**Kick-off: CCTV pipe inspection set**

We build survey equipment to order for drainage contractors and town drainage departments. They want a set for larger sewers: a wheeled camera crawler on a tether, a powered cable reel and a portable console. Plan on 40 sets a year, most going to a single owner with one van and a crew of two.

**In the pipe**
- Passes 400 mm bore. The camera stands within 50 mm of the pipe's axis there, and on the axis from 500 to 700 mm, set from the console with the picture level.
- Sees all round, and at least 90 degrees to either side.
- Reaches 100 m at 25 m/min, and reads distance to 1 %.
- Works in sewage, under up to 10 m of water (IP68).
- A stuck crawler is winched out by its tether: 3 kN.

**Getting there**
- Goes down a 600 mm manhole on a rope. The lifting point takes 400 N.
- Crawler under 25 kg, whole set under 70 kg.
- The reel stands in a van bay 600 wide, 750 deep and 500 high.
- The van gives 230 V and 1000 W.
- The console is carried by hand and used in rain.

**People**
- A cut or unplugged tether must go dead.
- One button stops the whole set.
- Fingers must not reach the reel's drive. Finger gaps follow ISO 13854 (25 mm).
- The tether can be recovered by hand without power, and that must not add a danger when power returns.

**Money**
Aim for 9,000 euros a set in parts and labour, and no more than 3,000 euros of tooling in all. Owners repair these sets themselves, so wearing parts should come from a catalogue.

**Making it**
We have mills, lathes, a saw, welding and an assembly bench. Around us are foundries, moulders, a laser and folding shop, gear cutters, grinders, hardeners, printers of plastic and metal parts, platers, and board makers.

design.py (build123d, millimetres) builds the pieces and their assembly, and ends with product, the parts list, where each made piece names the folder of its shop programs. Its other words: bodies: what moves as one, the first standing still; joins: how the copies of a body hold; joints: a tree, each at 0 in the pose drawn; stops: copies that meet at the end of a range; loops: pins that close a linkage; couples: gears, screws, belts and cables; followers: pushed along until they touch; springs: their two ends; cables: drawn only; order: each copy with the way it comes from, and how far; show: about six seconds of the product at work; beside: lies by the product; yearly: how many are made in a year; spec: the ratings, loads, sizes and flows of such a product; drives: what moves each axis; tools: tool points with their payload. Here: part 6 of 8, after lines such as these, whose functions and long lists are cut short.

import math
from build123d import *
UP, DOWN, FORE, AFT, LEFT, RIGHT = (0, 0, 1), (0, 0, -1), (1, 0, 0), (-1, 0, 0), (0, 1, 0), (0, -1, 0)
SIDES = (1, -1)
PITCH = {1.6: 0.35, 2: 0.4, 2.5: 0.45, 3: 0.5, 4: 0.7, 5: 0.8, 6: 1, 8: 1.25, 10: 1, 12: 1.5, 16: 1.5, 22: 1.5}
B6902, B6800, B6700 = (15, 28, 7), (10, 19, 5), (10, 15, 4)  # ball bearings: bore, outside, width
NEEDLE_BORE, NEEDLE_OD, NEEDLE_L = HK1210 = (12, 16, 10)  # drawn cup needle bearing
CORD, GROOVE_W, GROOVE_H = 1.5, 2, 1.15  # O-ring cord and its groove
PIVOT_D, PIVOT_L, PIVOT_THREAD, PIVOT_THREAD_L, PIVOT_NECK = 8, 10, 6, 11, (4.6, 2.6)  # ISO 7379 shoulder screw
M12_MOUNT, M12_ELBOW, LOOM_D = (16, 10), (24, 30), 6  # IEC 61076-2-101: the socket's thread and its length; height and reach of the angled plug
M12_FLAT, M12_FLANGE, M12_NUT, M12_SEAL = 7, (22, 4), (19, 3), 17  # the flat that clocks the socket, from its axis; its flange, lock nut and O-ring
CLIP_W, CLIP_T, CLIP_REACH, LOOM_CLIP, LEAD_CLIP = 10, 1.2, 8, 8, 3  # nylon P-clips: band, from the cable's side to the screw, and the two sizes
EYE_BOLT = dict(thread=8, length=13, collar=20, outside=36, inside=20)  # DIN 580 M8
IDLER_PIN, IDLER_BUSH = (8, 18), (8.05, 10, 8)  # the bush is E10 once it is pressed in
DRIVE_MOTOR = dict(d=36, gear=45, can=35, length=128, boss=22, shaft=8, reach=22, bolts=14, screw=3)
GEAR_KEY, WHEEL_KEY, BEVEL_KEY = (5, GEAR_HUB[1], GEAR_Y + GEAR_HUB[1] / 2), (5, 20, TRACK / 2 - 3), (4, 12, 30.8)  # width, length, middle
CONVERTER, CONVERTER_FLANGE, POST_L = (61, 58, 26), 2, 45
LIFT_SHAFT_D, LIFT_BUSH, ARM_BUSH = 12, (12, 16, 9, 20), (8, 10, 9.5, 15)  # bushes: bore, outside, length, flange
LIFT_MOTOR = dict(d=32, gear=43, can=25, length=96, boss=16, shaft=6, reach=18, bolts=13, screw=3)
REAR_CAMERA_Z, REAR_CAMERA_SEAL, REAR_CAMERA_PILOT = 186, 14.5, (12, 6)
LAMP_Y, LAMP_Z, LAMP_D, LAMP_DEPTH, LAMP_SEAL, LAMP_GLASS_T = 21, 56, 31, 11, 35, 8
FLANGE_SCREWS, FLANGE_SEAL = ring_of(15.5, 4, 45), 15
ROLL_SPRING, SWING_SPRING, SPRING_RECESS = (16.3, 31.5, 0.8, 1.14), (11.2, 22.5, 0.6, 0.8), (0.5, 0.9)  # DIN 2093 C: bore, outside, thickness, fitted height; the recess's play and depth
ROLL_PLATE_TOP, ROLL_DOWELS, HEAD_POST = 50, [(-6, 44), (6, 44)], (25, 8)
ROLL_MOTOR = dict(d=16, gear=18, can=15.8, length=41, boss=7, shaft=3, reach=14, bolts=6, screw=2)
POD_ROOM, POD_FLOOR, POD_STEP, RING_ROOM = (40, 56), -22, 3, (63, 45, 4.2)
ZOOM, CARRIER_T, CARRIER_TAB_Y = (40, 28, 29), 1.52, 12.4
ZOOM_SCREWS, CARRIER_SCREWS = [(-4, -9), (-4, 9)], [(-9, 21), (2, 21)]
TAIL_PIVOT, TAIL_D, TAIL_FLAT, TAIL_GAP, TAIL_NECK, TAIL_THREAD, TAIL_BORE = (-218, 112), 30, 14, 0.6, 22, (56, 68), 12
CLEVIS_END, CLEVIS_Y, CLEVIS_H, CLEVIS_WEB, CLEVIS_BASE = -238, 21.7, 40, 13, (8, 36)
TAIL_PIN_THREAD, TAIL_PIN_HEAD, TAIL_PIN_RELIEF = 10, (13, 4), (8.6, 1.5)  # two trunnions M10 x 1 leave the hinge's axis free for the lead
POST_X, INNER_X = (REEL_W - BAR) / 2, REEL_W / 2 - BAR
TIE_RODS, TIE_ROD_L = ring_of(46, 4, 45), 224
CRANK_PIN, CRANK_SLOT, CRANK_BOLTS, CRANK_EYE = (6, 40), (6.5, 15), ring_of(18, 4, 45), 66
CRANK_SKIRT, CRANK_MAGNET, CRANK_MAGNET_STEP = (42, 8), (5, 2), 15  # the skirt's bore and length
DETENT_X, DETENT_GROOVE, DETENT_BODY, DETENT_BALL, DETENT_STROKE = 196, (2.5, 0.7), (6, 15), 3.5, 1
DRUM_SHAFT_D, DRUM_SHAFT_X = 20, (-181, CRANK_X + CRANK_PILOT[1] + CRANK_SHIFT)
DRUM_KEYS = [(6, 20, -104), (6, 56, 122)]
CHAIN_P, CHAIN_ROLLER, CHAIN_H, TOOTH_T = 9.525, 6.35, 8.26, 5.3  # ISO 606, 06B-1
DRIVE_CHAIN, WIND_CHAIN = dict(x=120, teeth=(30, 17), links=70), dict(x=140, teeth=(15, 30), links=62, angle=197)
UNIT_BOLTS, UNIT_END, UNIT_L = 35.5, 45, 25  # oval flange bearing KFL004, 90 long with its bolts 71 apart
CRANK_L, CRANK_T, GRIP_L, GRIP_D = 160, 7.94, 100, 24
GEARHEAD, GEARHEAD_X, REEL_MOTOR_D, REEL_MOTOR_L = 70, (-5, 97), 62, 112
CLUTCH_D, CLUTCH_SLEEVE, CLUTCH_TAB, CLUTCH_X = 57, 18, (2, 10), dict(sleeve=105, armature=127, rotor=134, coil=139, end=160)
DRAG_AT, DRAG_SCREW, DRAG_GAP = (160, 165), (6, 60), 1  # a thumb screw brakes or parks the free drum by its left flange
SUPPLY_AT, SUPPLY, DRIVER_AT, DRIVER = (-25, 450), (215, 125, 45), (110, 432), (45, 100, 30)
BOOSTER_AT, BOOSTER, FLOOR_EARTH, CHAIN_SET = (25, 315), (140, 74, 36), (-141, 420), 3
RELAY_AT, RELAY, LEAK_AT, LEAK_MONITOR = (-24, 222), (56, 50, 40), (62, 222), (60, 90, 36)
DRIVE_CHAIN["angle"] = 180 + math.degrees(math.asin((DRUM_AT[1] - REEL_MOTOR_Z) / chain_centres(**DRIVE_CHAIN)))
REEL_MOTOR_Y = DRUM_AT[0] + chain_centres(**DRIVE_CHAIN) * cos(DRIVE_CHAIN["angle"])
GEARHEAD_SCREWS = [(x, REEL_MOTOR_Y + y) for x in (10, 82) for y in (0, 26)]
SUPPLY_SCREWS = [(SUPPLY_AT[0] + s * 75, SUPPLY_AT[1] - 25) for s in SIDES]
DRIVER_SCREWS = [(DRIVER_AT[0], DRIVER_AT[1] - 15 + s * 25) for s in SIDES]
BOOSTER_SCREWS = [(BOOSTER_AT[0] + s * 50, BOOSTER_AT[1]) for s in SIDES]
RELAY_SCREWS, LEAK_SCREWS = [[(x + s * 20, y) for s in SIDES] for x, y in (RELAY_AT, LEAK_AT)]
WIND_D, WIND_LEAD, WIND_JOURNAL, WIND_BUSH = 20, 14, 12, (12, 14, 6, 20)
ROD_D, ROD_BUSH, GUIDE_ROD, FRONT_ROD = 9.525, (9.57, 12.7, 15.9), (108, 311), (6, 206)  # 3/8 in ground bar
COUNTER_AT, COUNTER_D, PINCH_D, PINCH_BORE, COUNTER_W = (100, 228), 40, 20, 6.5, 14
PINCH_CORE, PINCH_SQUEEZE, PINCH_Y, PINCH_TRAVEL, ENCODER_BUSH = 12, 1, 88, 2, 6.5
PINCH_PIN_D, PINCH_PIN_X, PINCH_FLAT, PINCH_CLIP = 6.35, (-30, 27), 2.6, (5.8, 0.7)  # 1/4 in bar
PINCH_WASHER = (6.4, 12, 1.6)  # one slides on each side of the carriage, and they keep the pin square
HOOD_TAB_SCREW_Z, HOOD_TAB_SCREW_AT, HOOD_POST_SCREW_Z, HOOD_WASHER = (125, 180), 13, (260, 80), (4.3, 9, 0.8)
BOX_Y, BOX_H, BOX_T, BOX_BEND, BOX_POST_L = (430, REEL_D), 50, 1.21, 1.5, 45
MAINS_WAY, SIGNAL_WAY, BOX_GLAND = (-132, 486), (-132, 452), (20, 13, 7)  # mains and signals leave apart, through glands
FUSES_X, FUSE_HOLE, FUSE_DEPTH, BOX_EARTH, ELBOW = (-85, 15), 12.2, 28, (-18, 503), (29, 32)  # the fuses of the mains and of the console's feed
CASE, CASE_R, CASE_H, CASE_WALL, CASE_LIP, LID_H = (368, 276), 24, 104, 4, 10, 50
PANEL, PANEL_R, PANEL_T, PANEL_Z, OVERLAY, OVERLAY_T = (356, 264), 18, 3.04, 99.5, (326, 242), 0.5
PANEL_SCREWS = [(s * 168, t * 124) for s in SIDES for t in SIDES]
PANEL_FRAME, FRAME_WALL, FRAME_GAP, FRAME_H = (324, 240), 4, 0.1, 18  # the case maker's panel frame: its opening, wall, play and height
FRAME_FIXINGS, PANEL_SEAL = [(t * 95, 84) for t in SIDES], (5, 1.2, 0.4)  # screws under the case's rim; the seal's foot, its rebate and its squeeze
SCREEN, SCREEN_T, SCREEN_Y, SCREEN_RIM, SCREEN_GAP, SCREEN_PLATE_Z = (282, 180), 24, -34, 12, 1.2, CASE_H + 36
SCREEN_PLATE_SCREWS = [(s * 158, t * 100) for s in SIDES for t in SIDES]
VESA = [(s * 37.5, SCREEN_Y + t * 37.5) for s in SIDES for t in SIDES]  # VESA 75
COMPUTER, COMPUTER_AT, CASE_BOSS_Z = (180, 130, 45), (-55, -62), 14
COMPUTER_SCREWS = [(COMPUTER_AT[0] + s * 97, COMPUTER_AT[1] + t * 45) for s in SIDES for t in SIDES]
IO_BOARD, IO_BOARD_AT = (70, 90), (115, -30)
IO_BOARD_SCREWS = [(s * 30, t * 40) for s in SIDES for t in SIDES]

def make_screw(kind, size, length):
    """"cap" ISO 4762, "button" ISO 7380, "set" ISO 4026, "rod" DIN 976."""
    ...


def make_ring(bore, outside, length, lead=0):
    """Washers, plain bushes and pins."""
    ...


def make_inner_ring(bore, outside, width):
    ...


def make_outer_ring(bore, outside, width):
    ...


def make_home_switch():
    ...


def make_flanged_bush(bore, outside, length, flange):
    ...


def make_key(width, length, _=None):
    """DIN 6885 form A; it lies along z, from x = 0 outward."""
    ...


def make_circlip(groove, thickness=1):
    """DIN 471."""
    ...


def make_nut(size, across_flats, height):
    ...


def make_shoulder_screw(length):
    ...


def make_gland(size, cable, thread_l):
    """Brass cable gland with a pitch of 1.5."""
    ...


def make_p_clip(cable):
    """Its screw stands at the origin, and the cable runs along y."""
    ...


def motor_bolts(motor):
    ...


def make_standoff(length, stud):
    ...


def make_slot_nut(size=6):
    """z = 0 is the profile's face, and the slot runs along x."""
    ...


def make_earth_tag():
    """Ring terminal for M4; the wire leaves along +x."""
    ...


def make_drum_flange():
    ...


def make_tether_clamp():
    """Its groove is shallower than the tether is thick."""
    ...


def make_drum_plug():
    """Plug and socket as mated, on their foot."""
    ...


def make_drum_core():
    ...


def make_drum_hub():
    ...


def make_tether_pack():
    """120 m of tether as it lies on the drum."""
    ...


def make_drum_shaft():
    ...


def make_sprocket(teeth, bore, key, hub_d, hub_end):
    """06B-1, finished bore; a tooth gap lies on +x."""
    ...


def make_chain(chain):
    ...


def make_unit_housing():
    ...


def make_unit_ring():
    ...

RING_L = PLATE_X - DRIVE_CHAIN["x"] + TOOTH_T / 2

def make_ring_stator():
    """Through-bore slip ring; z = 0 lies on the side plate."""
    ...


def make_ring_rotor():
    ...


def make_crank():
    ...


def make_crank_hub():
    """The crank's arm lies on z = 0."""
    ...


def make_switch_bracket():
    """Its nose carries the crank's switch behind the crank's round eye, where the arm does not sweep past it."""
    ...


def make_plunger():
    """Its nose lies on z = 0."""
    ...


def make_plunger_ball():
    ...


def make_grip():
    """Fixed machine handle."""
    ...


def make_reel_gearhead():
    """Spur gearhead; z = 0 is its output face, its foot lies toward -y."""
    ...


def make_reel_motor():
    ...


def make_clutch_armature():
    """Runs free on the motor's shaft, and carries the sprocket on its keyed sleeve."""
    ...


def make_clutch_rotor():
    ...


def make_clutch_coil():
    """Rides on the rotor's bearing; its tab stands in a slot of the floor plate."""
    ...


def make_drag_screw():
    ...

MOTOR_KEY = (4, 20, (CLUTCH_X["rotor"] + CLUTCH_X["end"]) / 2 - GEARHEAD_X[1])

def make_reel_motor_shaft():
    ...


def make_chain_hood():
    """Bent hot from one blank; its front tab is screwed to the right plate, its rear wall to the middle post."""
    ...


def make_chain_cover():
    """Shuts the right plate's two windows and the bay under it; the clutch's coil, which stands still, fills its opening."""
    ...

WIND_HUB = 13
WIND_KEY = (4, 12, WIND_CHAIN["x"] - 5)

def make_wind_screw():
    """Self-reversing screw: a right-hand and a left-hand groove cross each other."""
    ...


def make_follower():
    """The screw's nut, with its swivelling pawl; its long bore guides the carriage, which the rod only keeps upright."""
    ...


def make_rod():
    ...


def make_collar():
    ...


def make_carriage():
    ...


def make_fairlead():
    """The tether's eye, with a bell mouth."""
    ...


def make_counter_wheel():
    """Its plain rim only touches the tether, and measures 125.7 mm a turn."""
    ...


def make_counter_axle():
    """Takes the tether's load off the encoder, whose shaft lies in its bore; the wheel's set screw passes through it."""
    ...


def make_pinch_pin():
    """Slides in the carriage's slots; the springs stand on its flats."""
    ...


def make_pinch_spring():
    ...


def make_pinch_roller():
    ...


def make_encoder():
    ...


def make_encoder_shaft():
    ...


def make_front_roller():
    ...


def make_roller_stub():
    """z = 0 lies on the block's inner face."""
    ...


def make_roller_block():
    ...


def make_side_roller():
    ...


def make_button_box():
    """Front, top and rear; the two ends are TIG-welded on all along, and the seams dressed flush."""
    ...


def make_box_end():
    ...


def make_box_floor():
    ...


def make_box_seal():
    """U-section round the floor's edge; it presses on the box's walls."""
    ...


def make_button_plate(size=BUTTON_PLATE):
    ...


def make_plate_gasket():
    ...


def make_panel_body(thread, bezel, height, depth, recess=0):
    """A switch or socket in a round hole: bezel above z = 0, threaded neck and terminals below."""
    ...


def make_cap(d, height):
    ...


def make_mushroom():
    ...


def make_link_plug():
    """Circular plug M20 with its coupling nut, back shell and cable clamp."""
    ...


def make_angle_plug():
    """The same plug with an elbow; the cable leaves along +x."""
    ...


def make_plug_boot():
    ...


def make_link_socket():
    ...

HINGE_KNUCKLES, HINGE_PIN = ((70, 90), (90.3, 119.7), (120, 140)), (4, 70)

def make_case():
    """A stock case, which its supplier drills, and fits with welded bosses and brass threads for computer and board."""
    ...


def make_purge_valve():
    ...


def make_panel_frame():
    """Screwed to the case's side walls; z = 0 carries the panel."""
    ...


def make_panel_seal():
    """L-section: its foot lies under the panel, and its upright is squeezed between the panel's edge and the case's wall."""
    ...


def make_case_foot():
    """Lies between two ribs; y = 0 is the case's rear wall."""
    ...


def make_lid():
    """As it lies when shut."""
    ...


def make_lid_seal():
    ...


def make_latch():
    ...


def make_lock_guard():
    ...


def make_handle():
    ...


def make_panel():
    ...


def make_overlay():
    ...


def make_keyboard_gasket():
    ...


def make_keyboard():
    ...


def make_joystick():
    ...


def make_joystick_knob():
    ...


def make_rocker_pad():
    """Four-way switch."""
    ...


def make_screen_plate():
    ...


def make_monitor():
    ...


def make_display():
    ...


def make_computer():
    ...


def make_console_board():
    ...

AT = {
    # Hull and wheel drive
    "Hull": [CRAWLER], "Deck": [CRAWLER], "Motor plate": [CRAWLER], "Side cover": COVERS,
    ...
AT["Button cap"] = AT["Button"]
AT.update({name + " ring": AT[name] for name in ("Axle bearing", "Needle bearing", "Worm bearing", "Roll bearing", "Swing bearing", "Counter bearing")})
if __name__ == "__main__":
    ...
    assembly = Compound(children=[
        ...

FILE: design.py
        *(AT["Earth tag"] * make_earth_tag()),  # Earth tag
        *(AT["Earth washer"] * make_ring(4.3, 8, 0.5)),  # Earth washer
        *(AT["Earth nut"] * make_nut(4, 7, 3.2)),  # Earth nut
        *(AT["Unit screw"] * make_screw("button", 4, 10)),  # Unit screw
        *(AT["Loom clip"] * make_p_clip(LOOM_CLIP)),  # Loom clip
        *(AT["Lead clip"] * make_p_clip(LEAD_CLIP)),  # Lead clip
        *(AT["Clip nut"] * make_slot_nut(4)),  # Clip nut
        *(AT["Clip screw"] * make_screw("button", 4, 8)),  # Clip screw
        *(AT["Drum shaft"] * make_drum_shaft()),  # Drum shaft
        *(AT["Drum core"] * make_drum_core()),  # Drum core
        *(AT["Drum hub"] * make_drum_hub()),  # Drum hub
        *(AT["Drum flange"] * make_drum_flange()),  # Drum flange
        *(AT["Tie rod"] * make_screw("rod", 6, TIE_ROD_L)),  # Tie rod
        *(AT["Tie nut"] * make_nut(6, 10, 5.2)),  # Tie nut
        *(AT["Tether pack"] * make_tether_pack()),  # Tether pack
        *(AT["Tether clamp"] * make_tether_clamp()),  # Tether clamp
        *(AT["Drum plug"] * make_drum_plug()),  # Drum plug
        *(AT["Drum stud"] * make_ring(0, 4, 16)),  # Drum stud
        *(AT["Drum nut"] * make_nut(4, 7, 3.2)),  # Drum nut

        *(AT["Hub key"] * make_key(*DRUM_KEYS[0])),  # Hub key
        *(AT["Sprocket key"] * make_key(*DRUM_KEYS[1])),  # Sprocket key
        *(AT["Drum sprocket"] * make_sprocket(DRIVE_CHAIN["teeth"][0], DRUM_SHAFT_D, 6, 34, WIND_CHAIN["x"] - DRIVE_CHAIN["x"] - TOOTH_T / 2)),  # Drum sprocket
        *(AT["Take-off sprocket"] * make_sprocket(WIND_CHAIN["teeth"][0], DRUM_SHAFT_D, 6, 30, INNER_X - WIND_CHAIN["x"])),  # Take-off sprocket
        *(AT["Bearing unit"] * make_unit_housing()),  # Bearing unit
        *(AT["Bearing unit ring"] * make_unit_ring()),  # Bearing unit ring
        *(AT["Ring screw"] * make_screw("set", 5, 4)),  # Ring screw
        *(AT["Bearing unit screw"] * make_screw("cap", 8, 16)),  # Bearing unit screw
        *(AT["Bearing unit nut"] * make_nut(8, 13, 4)),  # Bearing unit nut
        *(AT["Slip ring stator"] * make_ring_stator()),  # Slip ring stator
        *(AT["Slip ring rotor"] * make_ring_rotor()),  # Slip ring rotor
        *(AT["Rotor screw"] * make_screw("set", 4, 4)),  # Rotor screw
        *(AT["Stay pin"] * make_ring(0, 4, 12, 0.4)),  # Stay pin
        *(AT["Crank"] * make_crank()),  # Crank
        *(AT["Crank hub"] * make_crank_hub()),  # Crank hub
        *(AT["Crank bolt"] * make_screw("button", 5, 16)),  # Crank bolt
        *(AT["Crank pin"] * make_ring(0, *CRANK_PIN, 0.6)),  # Crank pin
        *(AT["Plunger"] * make_plunger()),  # Plunger
        *(AT["Plunger ball"] * make_plunger_ball()),  # Plunger ball
        *(AT["Grip"] * make_grip()),  # Grip
        *(AT["Crank washer"] * make_ring(8.4, 24, 2)),  # Crank washer
        *(AT["Crank screw"] * make_screw("button", 8, 12)),  # Crank screw
        *(AT["Crank magnet"] * make_ring(0, *CRANK_MAGNET)),  # Crank magnet
        *(AT["Switch bracket"] * make_switch_bracket()),  # Switch bracket
        *(AT["Crank switch"] * make_home_switch()),  # Crank switch
        *(AT["Bracket screw"] * make_screw("button", 4, 8)),  # Bracket screw
        *(AT["Reel gearhead"] * make_reel_gearhead()),  # Reel gearhead
        *(AT["Reel motor"] * make_reel_motor()),  # Reel motor
        *(AT["Clutch coil"] * make_clutch_coil()),  # Clutch coil
        *(AT["Clutch rotor"] * make_clutch_rotor()),  # Clutch rotor
        *(AT["Clutch armature"] * make_clutch_armature()),  # Clutch armature
        *(AT["Drag screw"] * make_drag_screw()),  # Drag screw
        *(AT["Reel motor shaft"] * make_reel_motor_shaft()),  # Reel motor shaft
        *(AT["Gearhead screw"] * make_screw("button", 6, 14)),  # Gearhead screw
        *(AT["Motor key"] * make_key(*MOTOR_KEY)),  # Motor key
        *(AT["Motor sprocket"] * make_sprocket(DRIVE_CHAIN["teeth"][1], CLUTCH_SLEEVE, 6, 28, CLUTCH_X["sleeve"] - DRIVE_CHAIN["x"])),  # Motor sprocket
        *(AT["Drive chain"] * make_chain(DRIVE_CHAIN)),  # Drive chain
        *(AT["Wind chain"] * make_chain(WIND_CHAIN)),  # Wind chain
        *(AT["Chain hood"] * make_chain_hood()),  # Chain hood
        *(AT["Hood washer"] * make_ring(*HOOD_WASHER)),  # Hood washer
        *(AT["Hood screw"] * make_screw("button", 4, 8)),  # Hood screw
        *(AT["Chain cover"] * make_chain_cover()),  # Chain cover
        *(AT["Chain cover screw"] * make_screw("button", 4, 8)),  # Chain cover screw
        *(AT["Wind screw"] * make_wind_screw()),  # Wind screw
        *(AT["Wind key"] * make_key(*WIND_KEY)),  # Wind key
        *(AT["Wind sprocket"] * make_sprocket(WIND_CHAIN["teeth"][1], WIND_JOURNAL, 4, 34, -WIND_HUB)),  # Wind sprocket
        *(AT["Wind spacer"] * make_ring(12.1, 18, 6.4)),  # Wind spacer
        *(AT["Wind bush"] * make_flanged_bush(*WIND_BUSH)),  # Wind bush
        *(AT["Follower"] * make_follower()),  # Follower
        *(AT["Follower screw"] * make_screw("cap", 4, 14)),  # Follower screw
        *(AT["Carriage"] * make_carriage()),  # Carriage
        *(AT["Carriage bush"] * make_ring(*ROD_BUSH)),  # Carriage bush
        *(AT["Fairlead"] * make_fairlead()),  # Fairlead
        *(AT["Fairlead screw"] * make_screw("cap", 4, 16)),  # Fairlead screw
        *(AT["Rod"] * make_rod()),  # Rod
        *(AT["Rod screw"] * make_screw("button", 6, 14)),  # Rod screw
        *(AT["Collar"] * make_collar()),  # Collar
        *(AT["Collar screw"] * make_screw("set", 6, 6)),  # Collar screw
        *(AT["Encoder"] * make_encoder()),  # Encoder
        *(AT["Encoder shaft"] * make_encoder_shaft()),  # Encoder shaft
        *(AT["Counter wheel"] * make_counter_wheel()),  # Counter wheel
        *(AT["Counter screw"] * make_screw("set", 4, 16)),  # Counter screw
        *(AT["Counter axle"] * make_counter_axle()),  # Counter axle
        *(AT["Counter bearing"] * make_outer_ring(*B6800)),  # Counter bearing
        *(AT["Counter bearing ring"] * make_inner_ring(*B6800)),  # Counter bearing ring
        *(AT["Pinch roller"] * make_pinch_roller()),  # Pinch roller
        *(AT["Pinch tyre"] * make_ring(PINCH_CORE - 1, PINCH_D, COUNTER_W)),  # Pinch tyre
        *(AT["Pinch pin"] * make_pinch_pin()),  # Pinch pin
        *(AT["Pinch washer"] * make_ring(*PINCH_WASHER)),  # Pinch washer
        *(AT["Pinch clip"] * make_circlip(*PINCH_CLIP)),  # Pinch clip
        *(AT["Pinch spring"] * make_pinch_spring()),  # Pinch spring
        *(AT["Pinch screw"] * make_screw("set", 8, 8)),  # Pinch screw
        *(AT["Front roller"] * make_front_roller()),  # Front roller
        *(AT["Roller stub"] * make_roller_stub()),  # Roller stub
        *(AT["Roller block"] * make_roller_block()),  # Roller block
        *(AT["Block screw"] * make_screw("button", 6, 14)),  # Block screw
        *(AT["Side roller"] * make_side_roller()),  # Side roller
        *(AT["Roller screw"] * make_shoulder_screw(20)),  # Roller screw
        *(AT["Button box"] * make_button_box()),  # Button box
        *(AT["Box end"] * make_box_end()),  # Box end
        *(AT["Box washer"] * make_ring(6.7, 11, 1)),  # Box washer
        *(AT["Box screw"] * make_screw("button", 6, 10)),  # Box screw
        *(AT["Box stud"] * make_ring(0, 3, 8)),  # Box stud
        *(AT["Box post"] * make_standoff(BOX_POST_L, 0)),  # Box post
        *(AT["Box floor"] * make_box_floor()),  # Box floor
        *(AT["Box floor screw"] * make_screw("button", 3, 6)),  # Box floor screw
        *(AT["Box seal"] * make_box_seal()),  # Box seal
        *(AT["Box gland"] * make_gland(*BOX_GLAND)),  # Box gland
        *(AT["Gland nut"] * make_nut(BOX_GLAND[0], 24, 3)),  # Gland nut
        *(AT["Plate gasket"] * make_plate_gasket()),  # Plate gasket
        *(AT["Button plate"] * make_button_plate()),  # Button plate
        *(AT["Power switch"] * make_panel_body(19, 22, 2.5, 32)),  # Power switch
        *(AT["Switch nut"] * make_nut(19, 22, 3)),  # Switch nut
        *(AT["Stop switch"] * make_panel_body(22, 28, 6, 40, 18)),  # Stop switch
        *(AT["Mushroom"] * make_mushroom()),  # Mushroom
        *(AT["Nut M22"] * make_nut(22, 26, 3)),  # Nut M22
        *(AT["Button"] * make_panel_body(12, 14, 3, 20, 9)),  # Button
        *(AT["Button cap"] * make_cap(9, 7)),  # Button cap
        *(AT["Button nut"] * make_nut(12, 14, 2)),  # Button nut
        *(AT["Socket"] * make_link_socket()),  # Socket
        *(AT["Socket nut"] * make_nut(20, 23, 3)),  # Socket nut
        *(AT["Mains inlet"] * make_link_socket()),  # Mains inlet
        *(AT["Plug boot"] * make_plug_boot()),  # Plug boot
        *(AT["Link plug"] * make_link_plug()),  # Link plug
        *(AT["Angle plug"] * make_angle_plug()),  # Angle plug
        *(AT["Fuse holder"] * make_panel_body(12, 15, 8, FUSE_DEPTH)),  # Fuse holder
        *(AT["Link fuse holder"] * make_panel_body(12, 15, 8, FUSE_DEPTH)),  # Link fuse holder
        *(AT["Case"] * make_case()),  # Case
        *(AT["Lid"] * make_lid()),  # Lid
        *(AT["Handle"] * make_handle()),  # Handle
        *(AT["Hinge pin"] * make_ring(0, *HINGE_PIN)),  # Hinge pin
        *(AT["Latch"] * make_latch()),  # Latch
        *(AT["Lock guard"] * make_lock_guard()),  # Lock guard
        *(AT["Purge valve"] * make_purge_valve()),  # Purge valve
        *(AT["Lid seal"] * make_lid_seal()),  # Lid seal
        *(AT["Case foot"] * make_case_foot()),  # Case foot
        *(AT["Case foot washer"] * make_ring(4.5, 7, 1)),  # Case foot washer
        *(AT["Case foot screw"] * make_screw("cap", 4, 16)),  # Case foot screw
        *(AT["Computer"] * make_computer()),  # Computer
        *(AT["Computer screw"] * make_screw("cap", 3, 8)),  # Computer screw
        *(AT["Console board"] * make_console_board()),  # Console board
        *(AT["Panel frame"] * make_panel_frame()),  # Panel frame
        *(AT["Panel frame screw"] * make_screw("button", 4, 12)),  # Panel frame screw
        *(AT["Panel washer"] * make_ring(4.5, 7, 1)),  # Panel washer
        *(AT["Panel seal"] * make_panel_seal()),  # Panel seal
        *(AT["Panel"] * make_panel()),  # Panel
        *(AT["Overlay"] * make_overlay()),  # Overlay
        *(AT["Panel screw"] * make_screw("button", 4, 10)),  # Panel screw
        *(AT["Keyboard"] * make_keyboard()),  # Keyboard
        *(AT["Keyboard gasket"] * make_keyboard_gasket()),  # Keyboard gasket
        *(AT["Keyboard stud"] * make_ring(0, 3, 15)),  # Keyboard stud
        *(AT["Keyboard nut"] * make_nut(3, 5.5, 2.4)),  # Keyboard nut
        *(AT["Joystick"] * make_joystick()),  # Joystick
        *(AT["Joystick knob"] * make_joystick_knob()),  # Joystick knob
        *(AT["Joystick nut"] * make_nut(23.8, 28, 3)),  # Joystick nut
        *(AT["Rocker pad"] * make_rocker_pad()),  # Rocker pad
        *(AT["Pilot lamp"] * make_panel_body(5, 7, 2, 12)),  # Pilot lamp
        *(AT["Cable bush"] * make_flanged_bush(LOOM_D, 10.8, 7, 14)),  # Cable bush
        *(AT["Screen plate"] * make_screen_plate()),  # Screen plate
        *(AT["Monitor"] * make_monitor()),  # Monitor
        *(AT["Display"] * make_display()),  # Display
    ])


# ==== The product

ALU, STAINLESS = "aluminium 6061-T6", "stainless steel 303"
GREY, BRIGHT, DARK, BLACK, WHITE, RED = "#8f9284 anodised aluminium", "aluminium", "#3a3b3d anodised aluminium", "#26262b plastic", "#ecebe2 plastic", "#b8203a plastic"


def made(material, finish, *names):
    return {name: {"folder": name.lower().replace(" ", "_"), "material": material, "finish": finish} for name in names}


def standard(bought, *names, finish="stainless steel"):
    return {name: {"bought": bought, "finish": finish} for name in names}


def unit(bought, material, finish, grams, threads=()):
    return {"bought": bought, "material": material, "finish": finish, "grams": grams, "threads": list(threads)}


def thread(d, start, end, male=False, pitch=None):
    start, end = [p if isinstance(p, tuple) else (0, 0, p) for p in (start, end)]
    return {"male": male, "d": d, "pitch": pitch or PITCH[d], "from": list(start), "to": list(end)}


def tapped_in(points, d, z, depth):
    return [thread(d, (x, y, z), (x, y, z + depth)) for x, y in points]


def gear_motor(name, bought, motor, grams):
    return {name: unit(bought, "steel", "#4a4c50 paint", grams, tapped_in(motor_bolts(motor), motor["screw"], 0, -2 * motor["screw"] - 1)), name + " shaft": unit(bought, "steel", "steel", grams / 40)}


def two_rings(name, bought, material, grams):
    return {ring: unit(bought, material, material, grams / 2) for ring in (name, name + " ring")}


def panel_nut(d, pitch, height):
    return unit(f"panel nut M{d:g} x {pitch:g}", "brass", "nickel", round(d * height / 26, 1), [thread(d, 0, height, pitch=pitch)])


def seal(bought, grams):
    return unit(bought, "rubber NBR", "black rubber", grams)


BEVEL_SET, KFL = "bevel gear set m1.5, 16 and 32 teeth, hardened steel", "oval flange bearing unit KFL004, bore 20"
CAPSULE, DRUM_RING = "capsule slip ring 12.5 mm, 12 ways, 2 A, with driving lugs", "sealed through-bore slip ring 20 x 54, 8 ways, 240 V 10 A"
N20, REEL_DRIVE = "N20 gear motor 12 V 1 W, 1000:1, with encoder", "gear motor 48 V 120 W, 25:1, with extended shaft"
CLUTCH, PLUNGER = "shaft-mounted electromagnetic tooth clutch 24 V 13 W, 17.5 N m, bore 12, open without current", "ball plunger M6 x 15, socket, stainless steel, 7 to 14 N"
REVERSER, COUNTER = "self-reversing lead screw 20 x 14 with its follower nut", "incremental encoder 5 V, 600 pulses, M10 bush"
PELI, STOP, BUTTON = "carrying case 390 x 300 x 154, IP67", "emergency stop 22 mm, 2 NC, 250 V 10 A, IP67, with potted leads", "push button 12 mm, 36 V 2 A, IP67"
SCREEN_NAME, STICK = "open-frame monitor 12.1 inch, 12 V 8 W, VESA 75", "two-axis Hall joystick 5 V, IP67"
BOARD_BOSSES = [(IO_BOARD_AT[0] + u, IO_BOARD_AT[1] + v) for u, v in IO_BOARD_SCREWS]

PIECES = {
    **made(ALU, GREY, "Hull", "Deck", "Side cover", "Lift tower", "Lamp head", "Head lid", "Fork", "Cheek cover", "Lens housing", "Clevis", "Lower arm", "Upper arm"),
    **made(STAINLESS, "stainless steel", "Inner rim"), **made(ALU, GREY, "Outer rim"),
    **made(ALU, BRIGHT, "Motor plate", "Worm block", "Roll plate", "Face plate", "Side plate", "Floor plate", "Drum flange", "Drum core", "Drum hub", "Carriage", "Counter wheel", "Roller block", "Tether clamp"),
    **made(ALU, DARK, "Roll nose", "Bezel", "Panel", "Screen plate"),
    **made("aluminium 6063-T6", BRIGHT, "Front post", "Slant post", "Mid post", "Rear post", "Sill", "Top rail", "Top bar", "Knee bar", "Cross bar"),
    **made("aluminium 5052-H32", BRIGHT, "Carrier", "Button plate"),
    **made(STAINLESS, "stainless steel", "Lift shaft", "Gear pivot", "Loom pivot", "Swing hub", "Tail body", "Tail pin", "Drum shaft", "Rod", "Roller stub", "Counter axle", "Pinch pin"),
    **made("stainless steel 420", "stainless steel", "Rear axle", "Front axle", "Roll shaft"),
    **made("stainless steel 304", "stainless steel", "Crank", "Button box", "Box end", "Box floor", "Roll collar", "Pinch spring"),
    **made("alloy steel 42CrMo4", "blackened steel", "Axle gear", "Idler", "Worm"),  # cut from quenched and tempered bar
    **made("brass C360", "brass", "Roll gear", "Swing gear", "Pinion", "Crank hub"),
    **made("acetal (POM)", WHITE, "Front roller", "Side roller", "Pinch roller", "Fairlead"), **made("acetal (POM)", BLACK, "Case foot"),
    **made("rubber EPDM", "black rubber", "Plate gasket"),
    **made("acrylic", "clear", "Lamp glass"),
    **made("PC", "#b4b8bb plastic", "Overlay"),
    **made("FR4", "green", "Main board", "Head board", "Lamp board", "Ring board", "Console board"),

    **standard("ISO4762 M1.6x4", "Swing motor screw"), **standard("ISO4762 M2x5", "Lamp board screw", "Capsule screw", "Zoom screw", "Ring board screw"), **standard("ISO4762 M2x6", "Roll motor screw"),
    **standard("ISO4762 M3x6", "Board screw", "Carrier screw"), **standard("ISO4762 M3x8", "Computer screw", "Camera screw"), **standard("ISO4762 M3x10", "Head lid screw", "Face screw", "Resistor screw"),
    **standard("ISO4762 M3x16", "Lift motor screw"), **standard("ISO4762 M3x20", "Nose screw", "Motor screw"),
    **standard("ISO4762 M4x12", "Deck screw", "Foot screw"), **standard("ISO4762 M4x14", "Follower screw"), **standard("ISO4762 M4x16", "Side screw", "Fairlead screw", "Case foot screw"), **standard("ISO4762 M4x25", "Tower screw", "Fork screw"),
    **standard("ISO4762 M5x14", "Clevis screw"), **standard("ISO4762 M5x25", "Rim screw"), **standard("ISO4762 M8x16", "Bearing unit screw"), **standard("ISO4035 M8", "Bearing unit nut"), **standard("ISO4762 M6x16", "Hub screw"),
    **standard("ISO7380 M3x6", "Box floor screw"), **standard("ISO7380 M3x8", "Cheek screw"), **standard("ISO7380 M3x16", "Glass screw"), **standard("NYLON M3", "Glass washer", finish=WHITE), **standard("ISO7380 M4x10", "Unit screw", "Panel screw"),
    **standard("ISO7380 M5x10", "Arm screw"), **standard("ISO7380 M6x8", "Plug screw"), **standard("ISO7380 M6x10", "Box screw"), **standard("ISO7380 M6x12", "Gusset screw", "Plate screw"),
    **standard("ISO7380 M6x14", "Gearhead screw", "Rod screw", "Block screw"), **standard("ISO7380 M8x12", "Crank screw"), **standard("ISO7380 M8x40", "Frame screw"), **standard("ISO7380 M8x45", "Top bar screw"),
    **standard("STUD M3x15", "Keyboard stud"), **standard("ISO4032 M3", "Keyboard nut"), **standard("STUD M4x12", "Earth stud"), **standard("STUD M4x16", "Drum stud"), **standard("ISO4032 M4", "Earth nut", "Drum nut"),
    **standard(f"ROD M6x{TIE_ROD_L}", "Tie rod"), **standard("ISO4032 M6", "Tie nut"), **standard("STUD M3x8", "Box stud"), **standard("DIN137 M8", "Wave washer"),
    **standard("ISO4026 M2x3", "Pinion screw"), **standard("ISO4026 M3x4", "Roll gear screw"), **standard("ISO4026 M4x4", "Rotor screw"), **standard("ISO4026 M4x5", "Worm screw"),
    **standard("ISO4026 M4x16", "Counter screw"), **standard("ISO4026 M5x4", "Ring screw"), **standard("ISO4026 M6x6", "Collar screw"), **standard("ISO4026 M6x8", "Corner screw", "Anchor screw"), **standard("ISO4026 M8x8", "Pinch screw"),
    **standard("ISO2338 3x8", "Dowel"), **standard("ISO2338 4x12", "Stay pin"), **standard("ISO2338 4x16", "Cover dowel"), **standard("ISO2338 4x20", "Foot dowel"), **standard("ISO2338 6x18", "Stop pin"),
    **standard("MAGNET 5x4", "Magnet", finish="nickel"), **standard("MAGNET 3x2", "Roll magnet", finish="nickel"),
    **{name: unit(f"hardened dowel pin {d} {grade} x {length}, steel", "steel", "steel", round(d * d * length / 162, 1)) for name, grade, (d, length) in
       (("Pinion pin", "m6", (3, HK1210[0])), ("Wheel pin", "m6", (4, 24)), ("Idler pin", "h6", IDLER_PIN))},
    **standard("BEARING 6902", "Axle bearing", "Axle bearing ring", "Roll bearing", "Roll bearing ring"),
    **two_rings("Swing bearing", "stainless ball bearing S6700-2RS, 10 x 15 x 4", "stainless steel", 2), **two_rings("Counter bearing", "stainless ball bearing S6800-2RS, 10 x 19 x 5", "stainless steel", 5),
    **two_rings("Worm bearing", "double-row angular contact ball bearing 3800-2RS, 10 x 19 x 7", "steel", 8), **two_rings("Needle bearing", "drawn cup needle bearing HK1210, 12 x 16 x 10", "steel", 4.6),
    **{name: unit(f"disc spring DIN 2093 C {d:g} x {bore:g} x {t:g}, free height {free:g}", "spring steel", "blackened steel", grams) for name, (bore, d, t, _), free, grams in
       (("Roll spring", ROLL_SPRING, 1.85, 3.6), ("Swing spring", SWING_SPRING, 1.4, 1.4))},
    **{name: {"bought": f"ORING {bore:g}x{CORD}"} for name, bore in (("Tower O-ring", 5), ("Camera O-ring", REAR_CAMERA_SEAL), ("Lift O-ring", 11.8), ("Swing O-ring", 14.8), ("Pivot O-ring", 12.5), ("Tail O-ring", 12.5),
                                                                     ("Flange O-ring", FLANGE_SEAL), ("Lamp O-ring", LAMP_SEAL), ("Nose O-ring", 37.5), ("Loom O-ring", M12_SEAL))},
    **{name + " seal": seal(f"O-ring cord 1.5, NBR, spliced for the {name.lower()}", 1) for name in ("Deck", "Side", "Tower", "Head", "Cheek", "Face")},
    "Axle seal": seal("pressure shaft seal 15 x 26 x 7, short lip, for 5 bar, NBR, stainless spring", 4), "Roll seal": seal("pressure shaft seal 17 x 30 x 7, short lip, for 5 bar, NBR, stainless spring", 5),
    "Box seal": seal("U-section edge seal 6 x 3.2, NBR, spliced", 16), "Reel foot": seal("push-in rubber foot 30 x 30 for slotted profile", 5),
    "Cable bush": seal("push-in sealing grommet 10 for a 6 mm cable, IP67", 0.5), "Pinch tyre": seal("soft rubber sleeve 11 x 20 x 14, NBR", 4),
    **{name: unit(f"bonded seal {size}, A2 and NBR", "stainless steel", "stainless steel", grams) for name, size, grams in
       (("Plug washer", "M6, 6.7 x 11 x 1", 0.3), ("Box washer", "M6, 6.7 x 11 x 1", 0.3), ("Case foot washer", "M4, 4.5 x 7 x 1", 0.2), ("Panel washer", "M4, 4.5 x 7 x 1", 0.2), ("Face washer", "M3, 3.2 x 5.7 x 1", 0.1))},
    "Wheel key": unit("parallel key DIN 6885 A 5 x 5 x 20, A4", "stainless steel", "stainless steel", 3.7), "Earth tag": unit("bare ring terminal 2.5 mm2, M4", "copper", "tin", 1.2),
    "Earth washer": unit("toothed lock washer DIN 6797 A 4.3", "stainless steel", "stainless steel", 0.1),
    **{name: unit(f"parallel key DIN 6885 A {w} x {w} x {length}", "steel C45", "steel", round(w * w * length / 135, 1)) for name, (w, length, _) in
       (("Gear key", GEAR_KEY), ("Bevel key", BEVEL_KEY), ("Hub key", DRUM_KEYS[0]), ("Sprocket key", DRUM_KEYS[1]), ("Motor key", MOTOR_KEY), ("Wind key", WIND_KEY))},
    **{f"Circlip {d}": {**unit(f"shaft circlip DIN 471 {d} x 1", "spring steel", "blackened steel", 0.6), "flexible": True} for d in (11, 12, 15)},
    **standard("ISO7089 M6", "Pinch washer"), "Pinch clip": {**unit("stainless shaft circlip for 1/4 in", "stainless steel", "stainless steel", 0.2), "flexible": True},
    "Arm washer": unit("large washer ISO 7093 M5, A2", "stainless steel", "stainless steel", 1.5), "Crank washer": unit("large washer ISO 7093 M8, A2", "stainless steel", "stainless steel", 6),
    "Pivot screw": unit("shoulder screw ISO 7379 8 x 10, M6, A2", "stainless steel", "stainless steel", 10, [thread(PIVOT_THREAD, -PIVOT_NECK[1], -PIVOT_THREAD_L, True)]),
    "Roller screw": unit("shoulder screw ISO 7379 8 x 20, M6, A2", "stainless steel", "stainless steel", 15, [thread(PIVOT_THREAD, -PIVOT_NECK[1], -PIVOT_THREAD_L, True)]),
    "Idler bush": unit("polymer plain bush 8 x 10 x 8, bore E10 when pressed in", "PA6-GF30", "#55565a plastic", 0.4), "Carriage bush": unit("sintered bronze bush 3/8 x 1/2 x 5/8 in", "bronze", "bronze", 6),
    **{name: unit(f"flanged plain bush {b} x {d} x {length:g}", "bronze", "bronze", b / 3.6) for name, (b, d, length, _) in (("Lift bush", LIFT_BUSH), ("Arm bush", ARM_BUSH), ("Wind bush", WIND_BUSH))},
    "Wind spacer": unit("spacer sleeve 12.1 x 18 x 6.4", "aluminium", "aluminium", 2.5), "Roll spacer": unit("spacer sleeve 15.1 x 18 x 17", "steel", "steel", 10),
    "Head post": unit("hexagon standoff M3 x 25, male and female", "brass", "brass", 5.5, [thread(3, 0, -HEAD_POST[1], True), thread(3, HEAD_POST[0], HEAD_POST[0] - 8)]),
    "Board post": unit("hexagon standoff M3 x 45, male and female", "brass", "brass", 10, [thread(3, 0, -6, True), thread(3, POST_L, POST_L - 8)]),
    "Box post": unit("hexagon standoff M3 x 45, female", "brass", "brass", 9, [thread(3, 0, 8), thread(3, BOX_POST_L, BOX_POST_L - 8)]),

    "Tyre": unit("foam-filled trolley tyre 200 x 50", "rubber", "#3c3b3d rubber", 650),
    "Bevel wheel": unit(BEVEL_SET + ": wheel", "steel", "blackened steel", 75), "Bevel pinion": unit(BEVEL_SET + ": pinion, hub ground to 12 h6", "steel", "blackened steel", 25),
    "Worm wheel": unit("throated worm wheel m1.5, 34 teeth, one start, right hand, bore 12, CuSn12", "phosphor bronze", "bronze", 213),
    **gear_motor("Drive motor", "planetary gear motor 24 V 90 W, 71:1, 36 mm, with encoder", DRIVE_MOTOR, 620),
    **gear_motor("Lift motor", "planetary gear motor 24 V 15 W, 189:1, 32 mm, with encoder", LIFT_MOTOR, 300),
    **gear_motor("Roll motor", "planetary gear motor 12 V 2 W, 370:1, 16 mm, with encoder", ROLL_MOTOR, 40),
    "Swing motor": unit(N20, "steel", "steel", 12, tapped_in([(-4.5, 0), (4.5, 0)], 1.6, 0, -3)), "Swing motor shaft": unit(N20, "steel", "steel", 1),
    "Converter": unit("isolated DC converter 66-160 V to 24 V, 500 W, potted", "aluminium", "aluminium", 220),
    "Brake resistor": unit("power resistor 10 ohm 100 W, TO-247, with its lead", "PBT-GF30", BLACK, 5), "Home switch": unit("unipolar Hall switch 5 V, open collector, on at 3.5 mT (5 at most) and off at 2.5, potted with its lead", "PBT-GF30", BLACK, 0.5),
    "Eye bolt": unit("eye bolt DIN580 M8, 140 kg, stainless A2", "stainless steel", "stainless steel", 47, [thread(8, 0, -EYE_BOLT["length"], True)]),
    "Loom socket": unit("rear-mounted panel socket M12, 17 poles, keyed, IP68, on an M16 x 1.5 neck with a flat; its lead ends in a board plug", "brass", "nickel", 16,
                        [thread(M12_MOUNT[0], 0, M12_MOUNT[1], True), thread(12, M12_MOUNT[1], M12_MOUNT[1] - 8, pitch=1)]), "Loom nut": panel_nut(M12_MOUNT[0], 1.5, M12_NUT[1]),
    "Loom plug": unit("angled plug M12, 17 poles, keyed, IP68, moulded on the head's lead", "TPU", BLACK, 14, [thread(12, 4, -4, True, 1)]),
    "Gland": unit("brass cable gland M12 x 1.5 with its O-ring, IP68", "brass", "nickel", 14, [thread(12, 0, -6, True)]),
    "Fill valve": unit("fill valve M6 with tyre-valve core and O-ring", "brass", "nickel", 6, [thread(6, 0, -6, True), thread(7.7, 4, 11, True, 0.8)]),
    "Head valve cap": unit("valve cap 8V1, blue aluminium", "aluminium", "#4b3fa0 paint", 1, [thread(7.7, 0, 7, pitch=0.8)]),
    "Valve cap": unit("valve cap 8V1, nickel-plated", "brass", "chrome", 3, [thread(7.7, 0, 7, pitch=0.8)]),
    "Rear camera": unit("flange-mounted camera 12 V 1 W with LEDs, IP68", "stainless steel", "stainless steel", 28),
    "Reflector": unit("triple LED reflector 31 mm", "PC", "chrome", 4), "LED lens": unit("LED lens 7 mm", "acrylic", "clear", 0.1),
    "Window": unit("toughened glass disc 40 x 3", "glass", "clear", 9),
    "Capsule stator": unit(CAPSULE, "ABS", BLACK, 8), "Capsule rotor": unit(CAPSULE, "ABS", BLACK, 2),
    "Zoom block": unit("10x zoom camera block 12 V 3 W", "ABS", "#17171c plastic", 55, [thread(2, (POD_FLOOR + CARRIER_T, y, z), (POD_FLOOR + CARRIER_T + 5, y, z)) for y, z in ZOOM_SCREWS]),
    "Tether plug": unit("subsea plug, 8 ways, keyed, M22 x 1.5, with Kevlar grip", "stainless steel", "stainless steel", 150, [thread(22, *TAIL_THREAD)]),
    "Tail insert": unit("socket insert of the subsea plug, 8 ways, two of them bridged, with potted lead", "PBT-GF30", BLACK, 6),
    "Spring guard": unit("spring cable guard 11 x 80", "stainless steel", "stainless steel", 18),

    "Slot nut": unit("T-slot nut, slot 8, M6", "steel", "zinc steel", 8, [thread(6, -0.6, -7)]), "Slot anchor": unit("slot anchor, slot 8, M6", "steel", "zinc steel", 8, [thread(6, -0.6, -7)]),
    "Inner corner": unit("inner corner connector, slot 8, M6", "steel", "zinc steel", 25, [thread(6, (18, 0, -0.6), (18, 0, -7)), thread(6, (-0.6, 0, 18), (-7, 0, 18))]),
    "Clip nut": unit("T-slot nut, slot 8, M4", "steel", "zinc steel", 9, [thread(4, -0.6, -7)]), **standard("ISO7380 M4x8", "Clip screw"),
    **{name: {**unit(f"nylon P-clip {d} mm, 10 wide, M4, black", "PA6", BLACK, 0.7), "flexible": True} for name, d in (("Loom clip", LOOM_CLIP), ("Lead clip", LEAD_CLIP))},
    "Gusset": unit("corner bracket 28 x 28 for slot 8", "aluminium", "#55565a paint", 20),
    "Supply": unit("potted power supply 230 V to 48 V, 1000 W, 94 % efficient, IP67, overload-proof", "aluminium", "aluminium", 2400, tapped_in([(x - SUPPLY_AT[0], y - SUPPLY_AT[1]) for x, y in SUPPLY_SCREWS], 4, 0, 7)),
    "Booster": unit("isolated DC converter 48 V to 110 V, 600 W, IP67, overload-proof", "aluminium", "aluminium", 750, tapped_in([(x - BOOSTER_AT[0], y - BOOSTER_AT[1]) for x, y in BOOSTER_SCREWS], 4, 0, 7)),
    "Drum driver": unit("potted DC motor controller 48 V 10 A with torque limit, braking resistor, two switched 24 V outputs, four inputs, an enable input with sensor supply, four lamp outputs and RS-485", "aluminium", DARK, 200, tapped_in([(x - DRIVER_AT[0], y - DRIVER_AT[1]) for x, y in DRIVER_SCREWS], 4, 0, 7)),
    "Tether relay": unit("sealed DC relay, 2 poles, 220 V 10 A, coil 24 V 1.5 W, IP67, with potted leads", "PBT-GF30", BLACK, 130, tapped_in([(x - RELAY_AT[0], 0) for x, _ in RELAY_SCREWS], 4, 0, 7)),
    "Insulation monitor": unit("potted insulation monitor for floating DC, supply 48 V 2 W; its contact opens and latches under 25 kohm", "PBT-GF30", BLACK, 180, tapped_in([(x - LEAK_AT[0], 0) for x, _ in LEAK_SCREWS], 4, 0, 7)),
    "Tether pack": unit("tether cable 7 mm, 120 m, 2 x 1.5 mm2 and three pairs, rubber sheath over Kevlar", "rubber", "#35555a rubber", 7000),
    "Drum plug": unit("plug and socket on a foot, 8 poles, keyed, 250 V 10 A, IP68", "PA6", BLACK, 30),

    **{name: unit(f"sprocket 06B-1, {teeth} teeth, bore {bore} with keyway", "steel C45", "blackened steel", grams) for name, teeth, bore, grams in
       (("Drum sprocket", 30, 20, 330), ("Take-off sprocket", 15, 20, 90), ("Motor sprocket", 17, CLUTCH_SLEEVE, 105), ("Wind sprocket", 30, 12, 330))},
    **{name: unit(f"roller chain 06B-1, {chain['links']} links", "steel", "#55565a paint", round(3.9 * chain["links"])) for name, chain in (("Drive chain", DRIVE_CHAIN), ("Wind chain", WIND_CHAIN))},
    "Bearing unit": unit(KFL, "zinc", "zinc steel", 140), "Bearing unit ring": unit(KFL, "steel", "steel", 60, [thread(5, (14, 0, UNIT_L - 4), (10, 0, UNIT_L - 4))]),
    "Slip ring stator": unit(DRUM_RING, "aluminium", DARK, 110), "Slip ring rotor": unit(DRUM_RING, "aluminium", "aluminium", 40, [thread(4, (14, 0, RING_L - 4), (10, 0, RING_L - 4))]),
    "Grip": unit("turned machine handle 24 x 100, M8, stainless", "stainless steel", "stainless steel", 200, [thread(8, 0, -CRANK_T, True)]),
    **standard("ISO7380 M5x16", "Crank bolt"), **standard("ISO2338 6x40", "Crank pin"),
    "Plunger": unit(PLUNGER, "stainless steel", "stainless steel", 2, [thread(DETENT_BODY[0], 0, DETENT_BODY[1], True)]), "Plunger ball": unit(PLUNGER, "stainless steel", "stainless steel", 0.2),
    "Reel gearhead": unit(REEL_DRIVE, "aluminium", "#8f918c paint", 1200, [thread(6, (y - REEL_MOTOR_Y, -GEARHEAD / 2, x - GEARHEAD_X[1]), (y - REEL_MOTOR_Y, 11 - GEARHEAD / 2, x - GEARHEAD_X[1])) for x, y in GEARHEAD_SCREWS]),
    "Reel motor": unit(REEL_DRIVE, "steel", "#24222a paint", 1200), "Reel motor shaft": unit(REEL_DRIVE, "steel", "steel", 75),
    **{f"Clutch {part}": unit(CLUTCH, "steel", "blackened steel", grams) for part, grams in (("coil", 240), ("rotor", 160), ("armature", 140))},
    "Drag screw": unit("knurled thumb screw M6 x 60 with nylon tip and locking patch", "steel", "blackened steel", 30, [thread(DRAG_SCREW[0], 0, -DRAG_SCREW[1], True)]),
    "Wind screw": unit(REVERSER, "steel", "blackened steel", 620), "Follower": unit(REVERSER, "steel", "blackened steel", 280),
    "Collar": unit("shaft collar 3/8 in, 22 x 16, M6", "aluminium", "aluminium", 13, [thread(6, (11, 0, 8), (5, 0, 8))]),
    "Encoder": unit(COUNTER, "aluminium", "aluminium", 45, [thread(10, 0, ENCODER_BUSH, True)]), "Encoder shaft": unit(COUNTER, "steel", "steel", 9),
    "Power switch": unit("latching mains switch 19 mm, 2 poles, 250 V 10 A, IP67, with potted leads", "stainless steel", "stainless steel", 25, [thread(19, 0, -27, True, 1)]), "Switch nut": panel_nut(19, 1, 3),
    "Stop switch": unit(STOP, "PA6", "nickel", 30, [thread(22, 0, -35, True, 1)]), "Mushroom": unit(STOP, "PA6", RED, 10), "Nut M22": panel_nut(22, 1, 3),
    "Button": unit(BUTTON, "PA6", BLACK, 4, [thread(12, 0, -15, True, 0.75)]), "Button cap": unit(BUTTON, "PA6", RED, 0.5), "Button nut": panel_nut(12, 0.75, 2),
    "Mains inlet": unit("circular mains inlet M20, 3 poles, earth first, 250 V 10 A, IP67, with potted leads", "zinc", "nickel", 22, [thread(20, 0, -12, True, 1)]), "Plug boot": seal("rubber cable boot 8 mm", 3),
    "Socket": unit("circular panel socket M20, 9 poles, keyed, 60 V 5 A, IP67", "zinc", "nickel", 22, [thread(20, 0, -12, True, 1), thread(20, 2.5, 11, True, 1)]), "Socket nut": panel_nut(20, 1, 3),
    "Link plug": unit("circular cable plug M20, 9 poles, keyed, 60 V 5 A, with cable clamp", "zinc", "nickel", 55, [thread(20, 3, 8, pitch=1)]),
    "Angle plug": unit("circular angle plug M20, 9 poles, keyed, 60 V 5 A, with cable clamp", "zinc", "nickel", 60, [thread(20, 3, 8, pitch=1)]),
    "Fuse holder": unit("panel fuse holder M12, 250 V, IP67, with potted leads and fuse 5 x 20 T6.3A", "PA6", BLACK, 8, [thread(12, 0, 5 - FUSE_DEPTH, True, 0.75)]),
    "Link fuse holder": unit("panel fuse holder M12, IP67, with potted leads and ceramic fuse 5 x 20 T2.5A for 60 V DC", "PA6", BLACK, 8, [thread(12, 0, 5 - FUSE_DEPTH, True, 0.75)]),
    "Box gland": unit("brass cable gland M20 x 1.5 with multi-hole insert and O-ring, IP68", "brass", "nickel", 40, [thread(BOX_GLAND[0], 0, -BOX_GLAND[2], True, 1.5)]), "Gland nut": panel_nut(BOX_GLAND[0], 1.5, 3),

    "Case": unit(PELI, "PP", BLACK, 1500, tapped_in(COMPUTER_SCREWS + BOARD_BOSSES, 3, CASE_BOSS_Z, -7)),
    "Lid": unit(PELI, "PP", BLACK, 850, tapped_in(SCREEN_PLATE_SCREWS, 4, SCREEN_PLATE_Z + PANEL_T, 8)),
    "Handle": unit(PELI, "PP", BLACK, 50), "Latch": unit(PELI, "PA6", BLACK, 8), "Hinge pin": unit(PELI, "stainless steel", "stainless steel", 7), "Lock guard": unit(PELI, "stainless steel", "stainless steel", 1.1),
    "Purge valve": unit(PELI, "ABS", BLACK, 2), "Lid seal": unit(PELI, "foam", "black rubber", 3),
    "Panel frame": unit("panel frame for the carrying case, with brass inserts M4", "ABS", BLACK, 150, tapped_in(PANEL_SCREWS, 4, 0, -9)
                        + [thread(4, *[(s * (CASE[0] / 2 - CASE_WALL - FRAME_GAP - depth), y, z - PANEL_Z + PANEL_T) for depth in (0, 9)]) for s in SIDES for y, z in FRAME_FIXINGS]),
    "Panel seal": unit("L-section panel seal 5 x 4.2, EPDM, spliced", "rubber EPDM", "black rubber", 18), **standard("ISO7380 M4x12", "Panel frame screw"),
    "Computer": unit("fanless box computer 12 V 20 W with video capture", "aluminium", DARK, 1100),
    "Keyboard": unit("sealed panel keyboard, 88 keys, USB, IP67", "ABS", "#3a3a3e plastic", 390), "Keyboard gasket": unit("closed-cell foam gasket 1.5 of the panel keyboard", "foam", "black rubber", 1),
    "Joystick": unit(STICK, "PA6", BLACK, 35, [thread(23.8, 0, -14, True, 1)]), "Joystick knob": unit(STICK, "PA6", "#6a6a6c plastic", 4), "Joystick nut": panel_nut(23.8, 1, 3),
    "Rocker pad": unit("four-way navigation switch 22 mm, 24 V 1 A, IP67", "PA6", BLACK, 18, [thread(22, 0, -14, True, 1)]),
    "Pilot lamp": unit("panel LED 5 mm, 5 V, with resistor", "PC", "#1f3a2a plastic", 1),
    "Monitor": unit(SCREEN_NAME, "steel", "#2c2b33 paint", 900, tapped_in([(x, y - SCREEN_Y) for x, y in VESA], 4, 0, 8)), "Display": unit(SCREEN_NAME, "glass", "#a3a8bd plastic", 200),

    **made("PC", "clear", "Chain hood"), **made(ALU, BRIGHT, "Chain cover"), **made("stainless steel 304", "stainless steel", "Switch bracket"),
    **standard("ISO7380 M4x8", "Hood screw", "Chain cover screw", "Bracket screw"), **standard("ISO7089 M4", "Hood washer"), **standard("MAGNET 5x2", "Crank magnet", finish="nickel"),
    "Crank switch": unit("unipolar Hall switch 24 V, PNP, on at 15 mT and off at 10, potted with its lead", "PBT-GF30", BLACK, 0.5),
}
PIECES["Tail pin"]["threads"] = [thread(TAIL_PIN_THREAD, -TAIL_PIN_RELIEF[1], TAIL_FLAT + TAIL_GAP - CLEVIS_Y, True)]
PIECES["Clevis"]["threads"] = [thread(TAIL_PIN_THREAD, *[(TAIL_PIVOT[0], s * y, TAIL_PIVOT[1]) for y in (CLEVIS_Y, TAIL_FLAT + TAIL_GAP)]) for s in SIDES]


def copies(*names):
    """ "Tyre" is every tyre; ("Tyre", 1, 3) are the first and the third."""
    return [f"{name[0]}-{k}" for name in [n if isinstance(n, tuple) else (n, *span(1, len(AT[n]))) for n in names] for k in name[1:]]


def span(first, last):
    return range(first, last + 1)


def place_of(copy):
    name, number = copy.rsplit("-", 1)
    return AT[name][int(number) - 1]


def point(frame, local=(0, 0, 0)):
    return [round(v, 4) for v in (frame * Pos(*local)).position]


def heading(frame, way=UP):
    return [round(v, 6) for v in (frame * Pos(*way)).position - frame.position]


def hinge(name, on, moves, frame, way=UP, **more):
    return {"name": name, "type": "hinge", "on": on, "moves": moves, "at": point(frame), "axis": heading(frame, way), **more}


def pairs(first, second, kind):
    first, second = copies(first), copies(second)
    return [[a, b, kind] for a, b in zip(first, second * len(first))]


def wheel_body(k):
    """Corners 1 and 3 are the driven rear axles."""
    side = (k + 1) // 2
    own = [(name, side) for name in (("Rear axle", "Bevel wheel", "Bevel key", "Circlip 12") if k % 2 else ("Front axle",))]
    return copies(*own, *[(name, k) for name in ("Axle gear", "Gear key", "Wheel key", "Tyre", "Inner rim", "Outer rim", "Hub screw")], ("Axle bearing ring", k, k + 4), ("Rim screw", *span(4 * k - 3, 4 * k)))


BODIES = {
    "reel": copies("Floor plate"),
    "hull": copies("Hull", "Deck", "Deck seal", "Deck screw", "Side cover", "Side seal", "Side screw", "Axle bearing", "Axle seal", "Idler pin", "Motor plate", "Drive motor", "Motor screw", "Foot screw",
                   "Eye bolt", ("Dowel", *span(1, 6)), "Cover dowel", "Foot dowel", "Needle bearing", "Brake resistor", "Resistor screw", ("Loom socket", 1), ("Loom O-ring", 1), ("Loom nut", 1), ("Loom plug", 1), ("Home switch", 1),
                   "Converter", "Board post", "Main board", ("Board screw", *span(1, 4)), "Gland", ("Fill valve", 1), ("Valve cap", 1), "Lift tower", "Tower seal", "Tower O-ring", "Tower screw", "Rear camera", "Camera O-ring", "Camera screw",
                   "Lift bush", "Lift O-ring", "Stop pin", "Worm block", "Worm bearing", "Lift motor", "Lift motor screw", ("Pivot screw", 5, 6), "Clevis", "Clevis screw", "Wave washer", "Tail pin"),
    "lower arms": copies("Lift shaft", "Worm wheel", "Wheel pin", ("Magnet", 1), "Lower arm", "Arm washer", "Arm screw", ("Arm bush", 1, 2)),
    "worm": copies("Worm", "Worm screw", "Worm bearing ring", "Lift motor shaft"),
    "head": copies("Lamp head", "Lamp board", "Lamp board screw", "Reflector", "Lamp O-ring", "Lamp glass", "Glass washer", "Glass screw", "Head lid", "Head seal", "Head lid screw", ("Fill valve", 3), "Head valve cap", ("Pivot screw", *span(1, 4)),
                   "Roll nose", "Nose O-ring", "Nose screw", "Roll bearing", "Roll seal", "Roll plate", "Roll motor", "Roll motor screw", "Capsule stator", "Capsule screw",
                   ("Dowel", 7, 8), "Head post", "Head board", ("Board screw", 9, 10), ("Loom socket", 2), ("Loom O-ring", 2), ("Loom nut", 2), ("Loom plug", 2), ("Home switch", 2)),
    "roll pinion": copies("Roll motor shaft", ("Pinion", 1), ("Pinion screw", 1)),
    "fork": copies("Roll shaft", "Roll bearing ring", "Roll gear", "Roll gear screw", "Circlip 15", "Capsule rotor", "Fork", "Flange O-ring", "Fork screw", ("Fill valve", 2), ("Valve cap", 2), "Plug washer", "Plug screw",
                   "Cheek cover", "Cheek seal", "Cheek screw", "Gear pivot", "Loom pivot", "Pivot O-ring", "Swing hub", "Swing gear", "Swing spring", "Circlip 11", "Swing bearing ring",
                   "Roll spacer", "Roll spring", "Roll collar", "Roll magnet", ("Magnet", 2)),
    "camera": copies("Lens housing", "Swing bearing", "Swing O-ring", "Zoom block", "Zoom screw", "Carrier", "Carrier screw", "Swing motor", "Swing motor screw", "Face plate", "Face seal", "Face washer", "Face screw",
                     "Window", "Bezel", "LED lens", "Ring board", "Ring board screw", ("Dowel", 9, 10), ("Home switch", 3)),
    "swing pinion": copies("Swing motor shaft", ("Pinion", 2), ("Pinion screw", 2)),
    "tail": copies("Tail body", "Tail insert", "Tether plug", "Tail O-ring", "Spring guard"),
    "drum": copies("Drum shaft", "Drum core", "Drum hub", "Drum flange", "Tie rod", "Tie nut", "Tether pack", "Hub key", "Sprocket key", "Drum sprocket", "Take-off sprocket", "Bearing unit ring", "Ring screw",
                   "Slip ring rotor", "Rotor screw", "Crank pin", "Crank washer", "Crank screw", "Tether clamp", "Drum plug", "Drum stud", "Drum nut"),
    "crank": copies("Crank hub", "Crank", "Crank bolt", "Grip", "Plunger", "Crank magnet"), "detent ball": copies("Plunger ball"),
    "reel pinion": copies("Reel motor shaft", "Motor key", "Clutch rotor", "Clutch armature", "Motor sprocket", ("Circlip 12", 3)),  # with the clutch engaged
    "wind screw": copies("Wind screw", "Wind key", "Wind sprocket", "Wind spacer"),
    "carriage": copies("Carriage", "Carriage bush", "Follower", "Follower screw", "Encoder", "Counter bearing", "Fairlead", "Fairlead screw", "Pinch spring", "Pinch screw"),
    "counter wheel": copies("Counter wheel", "Counter screw", "Counter axle", "Counter bearing ring", "Encoder shaft"),
    "pinch pin": copies("Pinch pin", "Pinch washer", "Pinch clip"), "pinch roller": copies("Pinch roller", "Pinch tyre"),
    "front roller": copies("Front roller"), "right roller": copies(("Side roller", 1)), "left roller": copies(("Side roller", 2)),
    "lid": copies("Lid", "Lid seal", "Latch", ("Lock guard", 3, 4), "Screen plate", "Monitor", "Display", ("Panel screw", *span(5, 12))),
}
